**Background**

Datacenters carry fibre cords above the racks in open-topped plastic raceway, sawn to length on site. The installer needs a toolless coupler that joins two lengths end to end, often from a ladder and over live equipment.

**Goals**

- Fit and remove it with bare hands, without tools or drilling. Strong hands apply up to 1 N m.
- Take it out with the fibres left in place. The adjoining channels can be drawn back 50 mm at most.
- Let no part drop into the racks.
- Cover the sawn edges. Cords are 2 mm thick and up. No hardware may enter the cable space, and no wall may lose more than 6 mm of it.
- Resist a 200 N pull along the run, also after years of service.
- Carry full raceway of 11 kg a metre, supported every 1.5 m, wherever the joint falls.

**Constraints**

- Channel: 240 x 100 mm inside, corner radius 15 mm, wall 3.5 mm.
- Each channel has four outside rails: one on each side, centred 77 mm above the inside floor, and two underneath, 89 mm either side of the middle. They need clear zones 30 mm wide at the sides and 35 mm underneath, out to 9 mm from the channel's inside face. An 8 mm slot runs along each rail, with the channel's wall behind it.
- Room: 340 mm wide, 150 mm high from the top of the channel down, 100 mm along the run, in any state of use.
- Mass: 0.45 kg at most.
- Indoors, -25 to +60 °C; plastics to UL 94 V-0; yellow, like the raceway.
- Volume: 20,000 a year.
- Works cost: 6 euros or less, without tooling.
- The maker is a plastics moulder with a small fastener shop. Its moulds can have four side slides at most, and two people do all the assembly.

---

**What the joint has to carry**

Full raceway weighs about 108 N a metre, so half a span puts about 80 N on the joint. The bending is worse. In the middle of a simply supported 1.5 m span it is 108 x 1.5² / 8 = 30 N m. Cable pulling adds 200 N along the run. The hand is a load too: 1 N m on a small screw can break plastic.

**Covering the sawn edge**

A sleeve round the outside is the simplest coupler, but it leaves two sawn edges facing the cords. I put a thin U inside the channels instead, with a second wall outside them, so that each channel end slides into a socket and stops on a web in the middle. The U is open at the top, so the coupler can be lowered away from the fibres.

The liner reaches 43 mm from the middle, or 41.5 mm past the web. A channel drawn back 42 mm is clear of it, within the 50 mm allowed. The liner is 4.5 mm thick in the middle, where it is held, and thins to 0.7 mm at a rounded nose. With 0.25 mm of play outside it, it takes 4.75 mm from each wall of the cable space. The curved inner face lets cords ride over it.

**Clamping by hand**

The four rails give four places to clamp at each end. I consider three clamps.

Loose nuts in the rails would pull the coupler onto the channel, but eight nuts must be lined up blind above the racks, and any of them can drop.

Over-centre levers are quick. A 40 mm lever pivoted about 8 mm above a lug face at 15.5 mm swings out to 64 mm from the channel's inside face, and I have 50 mm. A cam that lifts 4 mm in a quarter turn at 8 mm radius also climbs at about 18 degrees, too steep to hold by friction alone.

I choose a screw that runs in a nut fixed in the body, passes through the rail's slot and presses the channel's wall against the liner. M5 x 0.8 climbs at 3.3 degrees and locks itself. One screw per rail and end is what the length allows: two 26.6 mm knobs in line need 53 mm, and each end has 50.

The screw has a point, not a flat pad. I estimate 170 N on a side point and 220 N on a floor point when new, 780 N for one end, and expect the plastic to relax to about a third of that. Flat pads would then hold 260 x 0.3 x 2 faces = 156 N, short of 200. Points sink into the wall; I estimate 790 N new and 260 N relaxed, still to be tested.

**Keeping a strong hand from breaking the lug**

Each nut sits in a lug that stands out from a central frame. With thread friction of 0.2, each newton of thrust takes about 0.65 N mm, so 1 N m could push with 1,500 N. The lug's pad is about 13.7 mm wide and 6 mm thick where its haunch ends, 8.5 mm from the screw's axis. The stress there would be 1,500 x 8.5 / 82 = 155 MPa, and rigid PVC yields near 50.

So the knob's hub lands on the lug and ends the travel. With the hub home, the screw's tip is 1 mm outside the channel's nominal inside face. It would overlap the floor wall by 2.25 mm; a pit of about 1.4 mm and the spring of lug and liner share that. At 220 N the same section sees 23 MPa, and I expect up to 35 MPa at the roots. The tip stays 1.25 mm or more from the liner.

More torque only squeezes the lug between hub and nut. At friction 0.2 that makes about 640 N on the nut, or 20 MPa over the 31 mm² under its flange. The flange is on the channel's side, so thrust seats it. An insert pressed in from outside would hang on its knurl alone.

Backed off, the knob rises 4 mm, five turns, and the tip stands 1.5 mm clear of the wall. There the screw's first thread, pinched to an oval 5.8 mm wide, meets the nut, which stops it.

The hub is 6.5 mm high because the rim overlaps the frame. The frame stands 21 mm out and the rim starts at 22 mm.

**Stiffness, and getting it out of a mould**

The frame is two ribs, 20 mm wide overall, running down the sides and under the floor, with cross ribs between. Gussets run from it to the mouths of the sockets. A 3 mm rib ties each pair of lugs across the frame.

At 20,000 a year one injection-moulded body is right; separate liner and shell would add joints for two people to make. The mould parts in the middle of the run, and its halves form liner, sockets and gussets. Three slides, at the sides and underneath, form the frame's pockets and the nut holes; the maker's limit is four.

Flame-retardant polycarbonate would creep less, but costs two to three times as much a kilo, and the body is most of the mass. The cost aim decides for rigid PVC, which resists flame by nature. Most ribs are 2.2 mm thick. The melt enters under the middle of the frame and runs about 215 mm to the top of each side.

Pulling the halves needs draft, and 0.6 degrees takes 0.45 mm off the liner's outer face by the nose. The socket also flares, from 4.0 mm at the web to 5.4 mm at the mouth. A channel floor would rock in that. Narrow ribs on liner and shell therefore have parallel crests 3.8 mm apart, leaving 0.3 mm over the wall. One more liner rib backs the wall over each floor screw.

**Eight hand screws**

All eight are alike: 160,000 a year. The screw is cold-headed from C10C steel, thread rolled, pointed and zinc plated. Flame-retardant ABS is moulded over its hexagon head, which saves fitting knobs to screws. Eight cavities need 20,000 shots a year, as many as the body. The knurled brass nuts are bought.

**Order of assembly**

Mould the body and trim its gate. Lay each nut behind its lug and draw it in until the flange seats. Mould the knobs over the plated screws. Run each knob home, then pinch its first thread from the open end of the socket. On site, back off all knobs, seat one channel against the web, tighten its four knobs, and repeat at the other end.

**Check against the brief**

- Hands only: met. Eight knobs, no tool, no drilling; 220 N takes 0.14 N m of the hand's 1 N m.
- Removal with fibres in place: met, with each channel drawn back 42 mm.
- No dropped parts: the pinched threads keep the screws in their nuts; their hold against a strong hand backing off at 1 N m is to be tested.
- Cable space: met. The loss is 4.75 mm a wall, 5 mm with the play taken up, of the 6 mm allowed, and all hardware is outside.
- Sawn edges and 2 mm cords: edges covered. The slit under the nose is 0.45 mm on the floor and 0.7 mm at the sides; I expect up to 1.2 mm beside a tight knob. Bare fibre could enter it.
- 200 N pull: to be tested, above all after ageing at 60 °C and with 30 N m of bending on the joint.
- Full raceway wherever the joint falls: missed. I estimate that the floor points pass on 40 N m when new but only 15 relaxed, against 30 in mid-span. Before release the liner must be stiffened toward its nose and bear on the channel's corners too, so that it takes the full 30 N m, about 1,000 N on a 30 mm arm, and leaves the points to the 200 N pull. The model still has the present liner, without either change.
- Channel fit: shown at nominal sizes only, with 0.5 mm of play across the liner at the web and the rail zones clear, though the root radii may hold a sawn end up to 1 mm off the web. The tolerances of channel and moulding must still be set against that play.
- Room: met. 308 x 134 x 86 mm with all knobs out, 300 x 130 x 86 mm with them in, in a room of 340 x 150 x 100 mm.
- Mass: to be checked. It is 0.385 kg with the present liner, and the stiffer one may add 65 g at most.
- Temperature and V-0: to be tested, the flame rating at the 0.7 mm nose in particular. At 60 °C rigid PVC keeps about half its yield strength, so the lugs' roots, at up to 35 MPa, must be thickened unless a sum for hot plastic clears them.
- Colour: body and knobs are yellow; the shade is to be matched to the raceway.
- Volume: one body tool and one eight-cavity knob tool are planned for 20,000 a year; cycle times are to be tested. The time two people need for 160,000 nuts and as many screws isn't shown and must be worked out.
- Cost: not costed; parts and labour must be summed against the 6 euros before release. PVC, a one-piece body and one screw-and-knob unit used eight times serve it.

Two more points stay open. The hub fixes the travel, so a channel wall thinner than 3.5 mm is held less firmly; the maker must name the thinnest wall, and the screw's length must suit it. The crests of the bearing ribs have no draft and may drag in the mould; they need some unless the toolmaker accepts them.

design.py (build123d, millimetres) builds the pieces and their assembly, and ends with product, the parts list, where each made piece names the folder of its shop programs. Its other words: bodies: what moves as one, the first standing still; joins: how the copies of a body hold; joints: a tree, each at 0 in the pose drawn; stops: copies that meet at the end of a range; order: each copy with the way it comes from, and how far; show: about six seconds of the product at work; stands: false if it is held, hung or bolted down; mounted: what a wall, door or bench holds; set: formed after fitting; part_of: the larger machine; carries: the load of its use; yearly: how many are made in a year; spec: the ratings, loads, sizes and flows of such a product; tools: tool points with their payload.

FILE: design.py
"""Toolless coupler for a 240 x 100 fibre raceway: a ribbed U with eight hand screws.

A channel slides over each end of the liner, up to the web. Each screw runs in a flanged nut in the back of its lug,
reaches through the slot of the channel's rail, presses the channel's wall against the liner and sinks its point into it.
Its thread is staked behind the point, so that it cannot leave the nut.
"""
import math

from build123d import *


# X lies across the run and Y along it. A "level" is measured outward from the channel's inside face.
DRAFT = 0.6
SLOPE = math.tan(math.radians(DRAFT))
WALL, ROOT_R = 2.2, 0.6

# Mates with the maker's own 240 x 100 channel, with a slotted rail on each side and two underneath
WIDTH, HEIGHT, CORNER = 240, 100, 15
CHANNEL_WALL = 3.5
FLAT = WIDTH / 2 - CORNER
SIDE_RAIL, FLOOR_RAIL = 77, 89  # height of the side rails; floor rails from the middle
SIDE_RELIEF, FLOOR_RELIEF = 30, 35

# Liner, shell and the web between them
LINER_REACH, LINER_PLAY, LINER_TIP_R = 43, 0.25, 2.5
LINER_MIDDLE, LINER_EDGE, NOSE_R = 4.5, 0.7, 0.3  # thickness in the middle
SHELL_REACH, SHELL_LEVEL, SHELL_EDGE = 30, 6.5, 1.7
SHELL_TOP = SIDE_RAIL - SIDE_RELIEF / 2
SOCKET = CHANNEL_WALL + 2 * LINER_PLAY  # width at the web
WEB, FIN_TOP, FIN_LEVEL, FIN_R = 3, 89, 8, 4
WEB_R = 1

# Bearing ribs in the socket: their narrow crests are parallel, and ramped toward the mouth
BEARING_PLAY, BEARING_WIDTH, RAMP = 0.3, 1.2, 4

# Frame of two ribs, with cross ribs and gussets
FRAME_REACH, FRAME_LEVEL, POCKET_LEVEL = 10, 21, 6.5
SIDE_RIBS, CORNER_RIB = (15, 50), 108
FLOOR_RIB_COUNT, FLOOR_RIB_PITCH = 6, 27.6
FLOOR_RIBS = [FLOOR_RIB_PITCH * (i + 0.5) for i in range(FLOOR_RIB_COUNT // 2)]
GUSSET_ROOT, GUSSET_TIP, FLOOR_GUSSET_TIP, GUSSET_R = 19, 10.5, 12, 3
STUD_D, STUD_LEVEL, STUD_REACH = 3.4, 6.7, SHELL_REACH + 1  # a round ejector pad ends each side gusset
GATE_RIB, TIE_RIB, STEP_R = 3.5, 3, 4

# Lugs
LUG_REACH, LUG_WIDTH, LUG_R, PAD_WIDTH = 30, 16, 2, 9
LUG_BACK, LUG_PLATE, LUG_FACE = 9.5, 12.5, 15.5
SCREW_Y = 20.5
EJECTOR_D, EJECTOR_DEPTH = 4, 0.2
SEAT_R = 2  # where the back steps in for the nut's flange
PAD_ROOT, HAUNCH_R = 14.5, 2  # under the knob the pad widens toward the frame
FRAME_TOP = SIDE_RAIL + LUG_WIDTH / 2

# Flanged press-in insert M5, drawn into its lug from behind: the flange takes the thrust and the knurl the torque
NUT_HOLE, NUT_PILOT, NUT_KNURL, NUT_LENGTH = 6.4, 6.3, 6.9, 5
FLANGE_D, FLANGE, KNURL_LENGTH, KNURL_TEETH, TOOTH_R = 9, 1, 3, 20, 0.5
NUT_SEAT = LUG_BACK + FLANGE

# Knob, from the end of its hub
KNOB_D, KNOB_FACETS, RIM_HEIGHT, FACET_R, RIM_R = 27, 12, 8, 5, 0.8
HUB_D, HUB_HEIGHT = 16, 6.5
KNOB_HEIGHT = HUB_HEIGHT + RIM_HEIGHT
KNOB_DRAFT, KNOB_RIBS, KNOB_RIB = 1, 6, 1.2
DISH_D, DISH_FLOOR_D, DISH_DEPTH = 20, 14.6, 2
HEX_POCKET, POCKET_RING_D = 6.4, 13.6
BACK_D, GROOVE_INNER_D, GROOVE_OUTER_D = 22, 8.4, 12
FACE_DEPTH, BACK_DEPTH, GROOVE_DEPTH = 4, 4.5, 2
SHUT_OFF = 0.8  # the hub's middle is sunk, so that the mould seals on plain shank

# Pointed screw, ISO metric M5
THREAD, PITCH, SCREW_LENGTH = 5, 0.8, 18
POINT_ANGLE, POINT_FLAT, POINT_D = 45, 0.3, 3  # a chamfer leads from the point to the thread
POINT_LENGTH = (POINT_D - POINT_FLAT) / 2 / math.tan(math.radians(POINT_ANGLE / 2))
HEAD_FLATS, HEAD_HEIGHT, HEAD_SEAT = 8, 3.5, 3.5  # head buried in the hub
SCREW_REACH = SCREW_LENGTH - HEAD_SEAT
STAKE_AT, STAKE_LENGTH, STAKE_WIDTH, STAKE_THICK = 4.5, 0.8, 5.8, 3.6  # from the tip; the first thread is pinched oval

# Levels of a knob's hub
OPEN = LUG_BACK - STAKE_AT + SCREW_REACH  # the stake meets the nut; the point is clear of the socket
HOME = LUG_FACE  # a turn after the clamp is firm at 100 N, the hub lands: about 220 N, and the point 1.4 deep in the wall
LIFT = OPEN + KNOB_HEIGHT  # before it is fitted it stands on the four knobs underneath


def on_side(height, level=0):
    """A plane on the right wall: Y along the run, Z outward."""
    return Plane((WIDTH / 2 + level, 0, height), x_dir=(0, 0, -1), z_dir=(1, 0, 0))


def on_floor(x, level=0):
    """A plane under the floor: Y along the run, Z outward."""
    return Plane((x, 0, -level), x_dir=(-1, 0, 0), z_dir=(0, 0, -1))


# The eight screws: where each axis meets the channel's inside face, and the level of its knob
CLAMPS = [(Rot(0, 0, turn) * Pos(0, y, 0) * rail.location, level)
          for rail, level in ((on_side(SIDE_RAIL), HOME), (on_floor(FLOOR_RAIL), OPEN))
          for turn in (0, 180) for y in (-SCREW_Y, SCREW_Y)]


def u_band(section, top):
    """A section of (y, level), swept along the floor, round the corner and up the right wall."""
    with BuildPart() as band:
        with BuildLine(Plane.XZ) as path:
            Line((0, 0), (FLAT, 0))
            JernArc((FLAT, 0), (1, 0), CORNER, 90)
            Line((WIDTH / 2, CORNER), (WIDTH / 2, top))
        with BuildSketch(Plane((0, 0, 0), x_dir=(0, 1, 0), z_dir=(-1, 0, 0))):
            add(section)
        sweep(path=path.wire())
    return band.part


def tongue(width, base, root, tip, reach):
    """A drafted rib along the run from the frame to reach; its crest falls from level root to level tip."""
    with BuildPart() as rib:
        for y, crest in ((FRAME_REACH, root), (reach, tip)):
            with BuildSketch(Plane.XZ.offset(-y)), Locations((0, base)):
                Rectangle(width - 2 * SLOPE * (y - FRAME_REACH), crest - base, align=(Align.CENTER, Align.MIN))
        loft(ruled=True)
    return rib.part


def liner():
    """Crowned on the cable side, and thinning to a rounded nose that fibres ride over."""
    crown, edge = -LINER_PLAY - LINER_MIDDLE, -LINER_PLAY - SLOPE * LINER_REACH
    with BuildSketch() as section:
        with BuildLine():
            Polyline((0, crown), (0, -LINER_PLAY), (LINER_REACH, edge), (LINER_REACH, edge - LINER_EDGE))
            TangentArc((0, crown), (LINER_REACH, edge - LINER_EDGE), tangent=(1, SLOPE))
        make_face()
        fillet(section.vertices().group_by(Axis.X)[-1].sort_by(Axis.Y)[0], NOSE_R)
    with BuildPart() as sheet:
        add(u_band(section.sketch, HEIGHT))
        with BuildSketch(Plane.YZ) as top:
            Polygon((0, HEIGHT), (LINER_REACH, HEIGHT - SLOPE * LINER_REACH), (LINER_REACH, FIN_TOP),
                    (2 * LINER_REACH, FIN_TOP), (2 * LINER_REACH, 2 * HEIGHT), (0, 2 * HEIGHT), align=None)
            fillet(top.vertices().sort_by_distance((LINER_REACH, HEIGHT))[0], LINER_TIP_R)
        extrude(amount=WIDTH, mode=Mode.SUBTRACT)
    return sheet.part


def bearing_rib(crest, base, reach):
    """A low rib along the run that the channel bears on; at reach it has run out into the wall at level base."""
    with BuildPart() as rib:
        with BuildSketch(Plane.YZ):
            Polygon((0, crest), (reach - RAMP, crest), (reach, base), (0, base), align=None)
        extrude(amount=BEARING_WIDTH, both=True)
        with BuildSketch(Plane.XY.offset(crest)):
            Trapezoid(BEARING_WIDTH, reach, 90 - DRAFT, align=(Align.CENTER, Align.MIN))
        extrude(amount=SOCKET, both=True, mode=Mode.INTERSECT)
    return rib.part


def shell_and_frame():
    """The web that stops both channels, the socket's flared outer wall, and the frame before its pockets are cut."""
    root = (WEB / 2, SOCKET - LINER_PLAY)
    with BuildSketch() as section:
        Polygon((0, -1), (WEB / 2, -1), root, (SHELL_REACH, SHELL_LEVEL - SHELL_EDGE), (SHELL_REACH, SHELL_LEVEL),
                (FRAME_REACH, SHELL_LEVEL + SLOPE * (SHELL_REACH - FRAME_REACH)),
                (FRAME_REACH, FRAME_LEVEL), (0, FRAME_LEVEL), align=None)
        for corner in (root, (FRAME_REACH, SHELL_LEVEL)):
            fillet(section.vertices().sort_by_distance(corner)[0], ROOT_R)
    return u_band(section.sketch, FRAME_TOP)


def gusset(tip):
    """A tapered rib from the frame to the shell's mouth."""
    with BuildPart() as rib:
        add(tongue(WALL + 2 * SLOPE * (SHELL_REACH - FRAME_REACH), SHELL_LEVEL - SHELL_EDGE / 2, GUSSET_ROOT, tip, SHELL_REACH))
        fillet(rib.edges().group_by(Axis.Y)[-1].sort_by(Axis.Z)[-1], GUSSET_R)
    return rib.part


def stud():
    """A bead along a gusset's root, whose end takes an ejector pin."""
    with BuildPart() as bead:
        with BuildSketch(Plane.XZ.offset(-STUD_REACH)), Locations((0, STUD_LEVEL)):
            Circle(STUD_D / 2)
        extrude(amount=STUD_REACH - FRAME_REACH, taper=-DRAFT)
    return bead.part


def lug():
    """A plate with a raised pad and a haunch at its root; its back is stepped for the nut's flange."""
    with BuildPart() as plate:
        add(tongue(LUG_WIDTH, LUG_BACK - 1, LUG_PLATE, LUG_PLATE, LUG_REACH))
        fillet(plate.edges().group_by(Axis.Y)[-1].filter_by(Axis.Z), LUG_R)
        with BuildSketch(Plane.XY.offset(LUG_PLATE)):
            Polygon((-PAD_ROOT / 2, FRAME_REACH - 1), (PAD_ROOT / 2, FRAME_REACH - 1), (PAD_WIDTH / 2, LUG_REACH),
                    (-PAD_WIDTH / 2, LUG_REACH), align=None)
        extrude(amount=LUG_FACE + HAUNCH_R - LUG_PLATE, taper=DRAFT)
        with BuildSketch(Plane.YZ), Locations((FRAME_REACH, LUG_FACE)):
            RectangleRounded(LUG_REACH, LUG_FACE, HAUNCH_R, align=Align.MIN)
        extrude(amount=LUG_WIDTH, both=True, mode=Mode.SUBTRACT)
        with BuildSketch(Plane.YZ), Locations(Location((SCREW_Y, NUT_SEAT), DRAFT)):
            with Locations((-FLANGE_D / 2 - SEAT_R, 0)):
                RectangleRounded(LUG_REACH, LUG_BACK, SEAT_R, align=(Align.MIN, Align.MAX))
        extrude(amount=LUG_WIDTH, both=True, mode=Mode.SUBTRACT)
        with Locations((0, SCREW_Y, LUG_FACE)):
            Hole(NUT_HOLE / 2)
        with Locations(Plane((0, LUG_REACH, (NUT_SEAT + LUG_FACE) / 2), z_dir=(0, 1, 0))):
            Hole(EJECTOR_D / 2, EJECTOR_DEPTH)  # the ejector pin's round mark on the tip
    return plate.part


def relief(width):
    """Room for one of the channel's rails, right up to the web."""
    with BuildPart() as room:
        with BuildSketch(Plane.XZ.offset(-WEB / 2)):
            Rectangle(width, 2 * (LUG_BACK - SLOPE * SCREW_Y))
        extrude(amount=-LINER_REACH, taper=-DRAFT)
        fillet(room.edges().group_by(Axis.Y)[0].sort_by(Axis.Z)[-1], WEB_R)
    return room.part


def pocket(plane_at, start, end, floor, y=0, width=2 * (FRAME_REACH - WALL)):
    """A drafted pocket in the frame, between the cross ribs at start and end."""
    mouth = plane_at((start + end) / 2, FRAME_LEVEL)
    with BuildPart() as room:
        with BuildSketch(mouth), Locations((0, y)):
            Rectangle(end - start - WALL, width)
        extrude(amount=floor - FRAME_LEVEL, taper=DRAFT)
        fillet(room.faces().sort_by(Axis(mouth.origin, mouth.z_dir))[0].edges(), ROOT_R)
    return room.part


def fin():
    """The top of the web, and the radius in which the web meets the liner all round."""
    with BuildSketch() as root, Locations((WEB / 2, -LINER_PLAY - SLOPE * (WEB / 2 + WEB_R))):
        Rectangle(2 * WEB_R, 2 * WEB_R)
        with Locations((WEB_R, WEB_R)):
            Circle(WEB_R, mode=Mode.SUBTRACT)
    with BuildPart() as wall:
        with BuildSketch(Plane.XZ) as outline, Locations((WIDTH / 2 - 1, SIDE_RAIL)):
            Rectangle(FIN_LEVEL + 1, FIN_TOP - SIDE_RAIL, align=Align.MIN)
            fillet(outline.vertices().group_by(Axis.X)[-1].sort_by(Axis.Y)[-1], FIN_R)
        extrude(amount=-WEB / 2)
        add(u_band(root.sketch, FIN_TOP))
    return wall.part


def make_body():
    twin, tie = FRAME_REACH - 1.5 * WALL, (TIE_RIB - WALL) / 2
    with BuildPart() as body:
        # One quarter: web, shell, frame, gussets, lugs and liner
        add(shell_and_frame())
        with Locations(*map(on_side, SIDE_RIBS)):
            add(gusset(GUSSET_TIP))
            add(stud())
        with Locations(on_floor(CORNER_RIB)):
            add(gusset(GUSSET_TIP))
        with Locations(*map(on_floor, FLOOR_RIBS)):
            add(gusset(FLOOR_GUSSET_TIP))
        for rail, width in ((on_side(SIDE_RAIL), SIDE_RELIEF), (on_floor(FLOOR_RAIL), FLOOR_RELIEF)):
            with Locations(rail):
                add(lug())
                add(relief(width), mode=Mode.SUBTRACT)
        add(fin())
        add(liner())

        # Ribs on liner and shell hold the channel's floor straight, and one backs it over each screw
        with Locations(*map(on_floor, (*FLOOR_RIBS, FLOOR_RAIL))):
            add(bearing_rib(-LINER_PLAY, -LINER_PLAY - LINER_EDGE, LINER_REACH - 1))
        with Locations(*map(on_floor, FLOOR_RIBS)):
            add(bearing_rib(CHANNEL_WALL + BEARING_PLAY - LINER_PLAY, SHELL_LEVEL - SHELL_EDGE, SHELL_REACH - 1))

        # At its top the frame steps down to the lugs, in a radius that leaves no notch at their roots
        with BuildSketch(Plane.XZ), Locations((WIDTH / 2 + LUG_FACE + 1, SIDE_RAIL + TIE_RIB / 2)):
            RectangleRounded(FRAME_LEVEL, LUG_WIDTH, STEP_R, align=Align.MIN)
        extrude(amount=-FRAME_REACH - HAUNCH_R, mode=Mode.SUBTRACT)

        # Pockets up the side; a short third rib parts the one between the knobs
        add(pocket(on_side, *SIDE_RIBS, POCKET_LEVEL), mode=Mode.SUBTRACT)
        for end, floor in ((SHELL_TOP - WALL / 2, POCKET_LEVEL), (SIDE_RAIL - tie, LUG_PLATE)):
            add(pocket(on_side, SIDE_RIBS[1], end, floor, (WALL + twin) / 2, twin), mode=Mode.SUBTRACT)
        add(pocket(on_side, SIDE_RAIL + tie, FIN_TOP, LUG_PLATE), mode=Mode.SUBTRACT)

        # Pocket round the corner
        with BuildPart(mode=Mode.SUBTRACT):
            add(pocket(on_side, -FRAME_LEVEL - WALL, SIDE_RIBS[0], CORNER_RIB + WALL / 2 - WIDTH / 2))
            with BuildSketch(Plane.XZ), Locations((FLAT, CORNER)):
                SlotCenterPoint((0, CORNER), (0, 0), 2 * (CORNER + POCKET_LEVEL))
            extrude(amount=FRAME_REACH, both=True, mode=Mode.SUBTRACT)

        # Pockets underneath; the thicker rib in the middle takes the gate, and one rib ties each pair of lugs
        for start, end in zip([(GATE_RIB - WALL) / 2, *FLOOR_RIBS], FLOOR_RIBS):
            add(pocket(on_floor, start, end, POCKET_LEVEL), mode=Mode.SUBTRACT)
        for start, end in ((FLOOR_RIBS[-1], FLOOR_RAIL - tie), (FLOOR_RAIL + tie, CORNER_RIB)):
            add(pocket(on_floor, start, end, LUG_PLATE), mode=Mode.SUBTRACT)

        mirror(about=Plane.XZ)
        mirror(about=Plane.YZ)
    return body.part


def screw_blank():
    """The screw before it is staked."""
    foot = POINT_LENGTH - SCREW_LENGTH
    with BuildPart() as screw:
        with BuildSketch():
            RegularPolygon(HEAD_FLATS / 2, 6, major_radius=False)
        extrude(amount=HEAD_HEIGHT)
        with BuildSketch(Plane.XZ):
            Polygon((0, 0), (0, -SCREW_LENGTH), (POINT_FLAT / 2, -SCREW_LENGTH), (POINT_D / 2, foot),
                    (THREAD / 2, foot + (THREAD - POINT_D) / 2), (THREAD / 2, 0), align=None)
        revolve(axis=Axis.Z)
    return screw.part


def make_screw():
    stake = Plane.XY.offset(STAKE_AT - SCREW_LENGTH)
    with BuildPart() as screw:
        add(screw_blank())
        with BuildSketch(stake):
            Circle(STAKE_WIDTH)
        extrude(amount=-STAKE_LENGTH, mode=Mode.SUBTRACT)
        with BuildSketch(stake):
            Ellipse(STAKE_WIDTH / 2, STAKE_THICK / 2)
        extrude(amount=-STAKE_LENGTH)
    return screw.part


def make_knob():
    back, dish_floor = Plane.XY.offset(HUB_HEIGHT), Plane.XY.offset(KNOB_HEIGHT - DISH_DEPTH)
    with BuildSketch() as spokes, PolarLocations(0, KNOB_RIBS):
        Rectangle(KNOB_D / 2, KNOB_RIB, align=(Align.MIN, Align.CENTER))
    with BuildPart() as knob:
        # Faceted rim with a dished face, on a round hub
        with BuildSketch(back):
            RegularPolygon(KNOB_D / 2, KNOB_FACETS, rotation=180 / KNOB_FACETS)
        extrude(amount=RIM_HEIGHT, taper=KNOB_DRAFT)
        fillet(knob.edges().group_by(Axis.Z)[1], FACET_R)
        fillet(knob.edges().group_by(Axis.Z)[-1], RIM_R)
        with Locations(dish_floor):
            Cone(DISH_FLOOR_D / 2, DISH_D / 2, DISH_DEPTH, align=(Align.CENTER, Align.CENTER, Align.MIN), mode=Mode.SUBTRACT)
        with BuildSketch(back):
            Circle(HUB_D / 2)
        extrude(amount=-HUB_HEIGHT, taper=KNOB_DRAFT)

        # A hexagonal pocket in the face, and six round it
        with BuildSketch(dish_floor):
            Circle(POCKET_RING_D / 2)
            RegularPolygon(HEX_POCKET / 2 + KNOB_RIB, 6, major_radius=False, mode=Mode.SUBTRACT)
            add(spokes.sketch, mode=Mode.SUBTRACT)
            RegularPolygon(HEX_POCKET / 2, 6, major_radius=False)
        extrude(amount=-FACE_DEPTH, taper=KNOB_DRAFT, mode=Mode.SUBTRACT)

        # The back is cored between six ribs, and the hub has a ring groove
        with BuildSketch(back):
            Circle(BACK_D / 2)
            Circle(HUB_D / 2, mode=Mode.SUBTRACT)
            add(spokes.sketch, mode=Mode.SUBTRACT)
        extrude(amount=BACK_DEPTH, taper=KNOB_DRAFT, mode=Mode.SUBTRACT)
        with BuildSketch():
            Circle(GROOVE_OUTER_D / 2)
            Circle(GROOVE_INNER_D / 2, mode=Mode.SUBTRACT)
        extrude(amount=GROOVE_DEPTH, taper=KNOB_DRAFT, mode=Mode.SUBTRACT)
        Cylinder((GROOVE_INNER_D + GROOVE_OUTER_D) / 4, 2 * SHUT_OFF, mode=Mode.SUBTRACT)
        floors = (GROOVE_DEPTH, KNOB_HEIGHT - DISH_DEPTH - FACE_DEPTH, HUB_HEIGHT + BACK_DEPTH)
        fillet([edge for face in knob.faces().filter_by(Plane.XY) if round(face.center().Z, 1) in floors for edge in face.edges()], ROOT_R / 2)

        # Moulded over the screw's head, whose flats carry the torque
        with Locations((0, 0, HEAD_SEAT)):
            add(screw_blank(), mode=Mode.SUBTRACT)
    return knob.part


def make_insert_nut():
    with BuildPart() as nut:
        with BuildSketch():
            Circle(FLANGE_D / 2)
        extrude(amount=FLANGE)
        with BuildSketch():
            Circle(NUT_PILOT / 2)
        extrude(amount=NUT_LENGTH)
        with BuildSketch(Plane.XY.offset(FLANGE)), PolarLocations(NUT_KNURL / 2 - TOOTH_R, KNURL_TEETH):
            RegularPolygon(TOOTH_R, 3)
        extrude(amount=KNURL_LENGTH)
        Hole(THREAD / 2)
    return nut.part


def turned(level, to):
    """Degrees clockwise that take a knob from one level to another."""
    return 360 * (level - to) / PITCH


COPIES = range(1, len(CLAMPS) + 1)
AXES = [(n, Plane(Pos(0, 0, LIFT) * place), level) for n, (place, level) in zip(COPIES, CLAMPS)]

if __name__ == "__main__":
    body, knob, screw, nut = make_body(), make_knob(), make_screw(), make_insert_nut()
    stand = Location((0, 0, LIFT))
    assembly = Compound(children=[
        stand * body,  # Body-1
        *[stand * place * Pos(0, 0, LUG_BACK) * nut for place, _ in CLAMPS],  # Insert nut
        *[stand * place * Pos(0, 0, level + HEAD_SEAT) * screw for place, level in CLAMPS],  # Screw
        *[stand * place * Pos(0, 0, level) * knob for place, level in CLAMPS],  # Knob
    ])

product = {
    "name": "Toolless coupler for 240 mm fibre raceway",
    "yearly": 20000,
    "part_of": "fibre raceway",
    "pieces": {
        "Body": {"folder": "body", "material": "PVC", "finish": "#f0b020 plastic"},
        "Knob": {"folder": "knob", "material": "ABS V0", "finish": "#f0b020 plastic"},
        "Screw": {"folder": "screw", "material": "cold-heading steel C10C", "finish": "zinc steel", "set": True},
        "Insert nut": {"bought": "flanged press-in insert M5 x 5, knurled 6.9 for a hole of 6.4", "material": "brass C360", "finish": "brass",
                       "threads": [{"male": False, "d": THREAD, "pitch": PITCH, "from": [0, 0, 0], "to": [0, 0, NUT_LENGTH]}]},
    },
    "bodies": {"frame": ["Body-1"], **{f"knob {n}": [f"Knob-{n}", f"Screw-{n}"] for n in COPIES}},
    "joins": [*[[f"Insert nut-{n}", "Body-1", "press"] for n in COPIES],
              *[[f"Knob-{n}", f"Screw-{n}", "overmould"] for n in COPIES]],
    "joints": [{"name": f"knob {n}", "type": "screw", "on": "frame", "moves": f"knob {n}", "pitch": PITCH,
                "at": axis.offset(LUG_BACK).origin, "axis": -axis.z_dir, "range": [turned(level, OPEN), turned(level, HOME)]}
               for n, axis, level in AXES],
    "stops": [{"joint": f"knob {n}", "at": turned(level, end), "between": pair} for n, _, level in AXES
              for end, pair in ((OPEN, [f"Screw-{n}", f"Insert nut-{n}"]), (HOME, [f"Knob-{n}", "Body-1"]))],

    # Each screw is staked when it stands in its nut. Its knob is moulded round it, not put on it
    "order": [{"put": ["Body-1"]},
              *[{"put": [f"Insert nut-{n}"], "path": [-axis.z_dir * NUT_LENGTH, [0, math.copysign(LUG_REACH, axis.origin.Y), 0]]}
                for n, axis, _ in AXES],
              *[step for n, axis, _ in AXES for step in (
                  {"group": f"hand screw {n}", "steps": [{"put": [f"Screw-{n}"]}, {"put": [f"Knob-{n}"], "from": axis.z_dir, "travel": KNOB_HEIGHT}]},
                  {"put": [f"@hand screw {n}"], "from": axis.z_dir, "travel": SCREW_LENGTH})]],

    "show": [{"move": {f"knob {n}": turned(level, OPEN) for n, _, level in AXES}, "seconds": 2},
             *[{"move": {f"knob {n}": turned(level, HOME) for n, axis, level in AXES if axis.origin.Y * end > 0}, "seconds": 2}
               for end in (-1, 1)]],
    # In service the two channels hold it; 0.75 m of full raceway rests on the points of the two floor screws at one end
    "stands": False,
    "mounted": ["Body-1"],
    "carries": [{"on": ["Screw-5", "Screw-8"], "newtons": 80}],
    "spec": {
        "size": [WIDTH + 2 * (HOME + KNOB_HEIGHT), 2 * LINER_REACH, HEIGHT + LIFT],
        "grams": 385,
        "mates": [],
        # It is no plug-in unit: all eight knobs are backed off as knob 1 is, and each channel is drawn back clear of the liner.
        # Only then is it lowered away from the fibres.
        "swap": {"pull": [0, 0, -1], "grip": "Body-1", "release": "knob 1", "tools": False, "undo": [f"Screw-{n}" for n in COPIES]},
        # A hand's torque, and the channel's thrust on a side and a floor point with the hub home
        "loads": [{"joint": "knob 1", "newton_metres": 1},
                  *[{"on": f"Screw-{n}", "newtons": 220, "way": axis.z_dir} for n, axis, _ in AXES if n in (1, 5)]],
    },
}
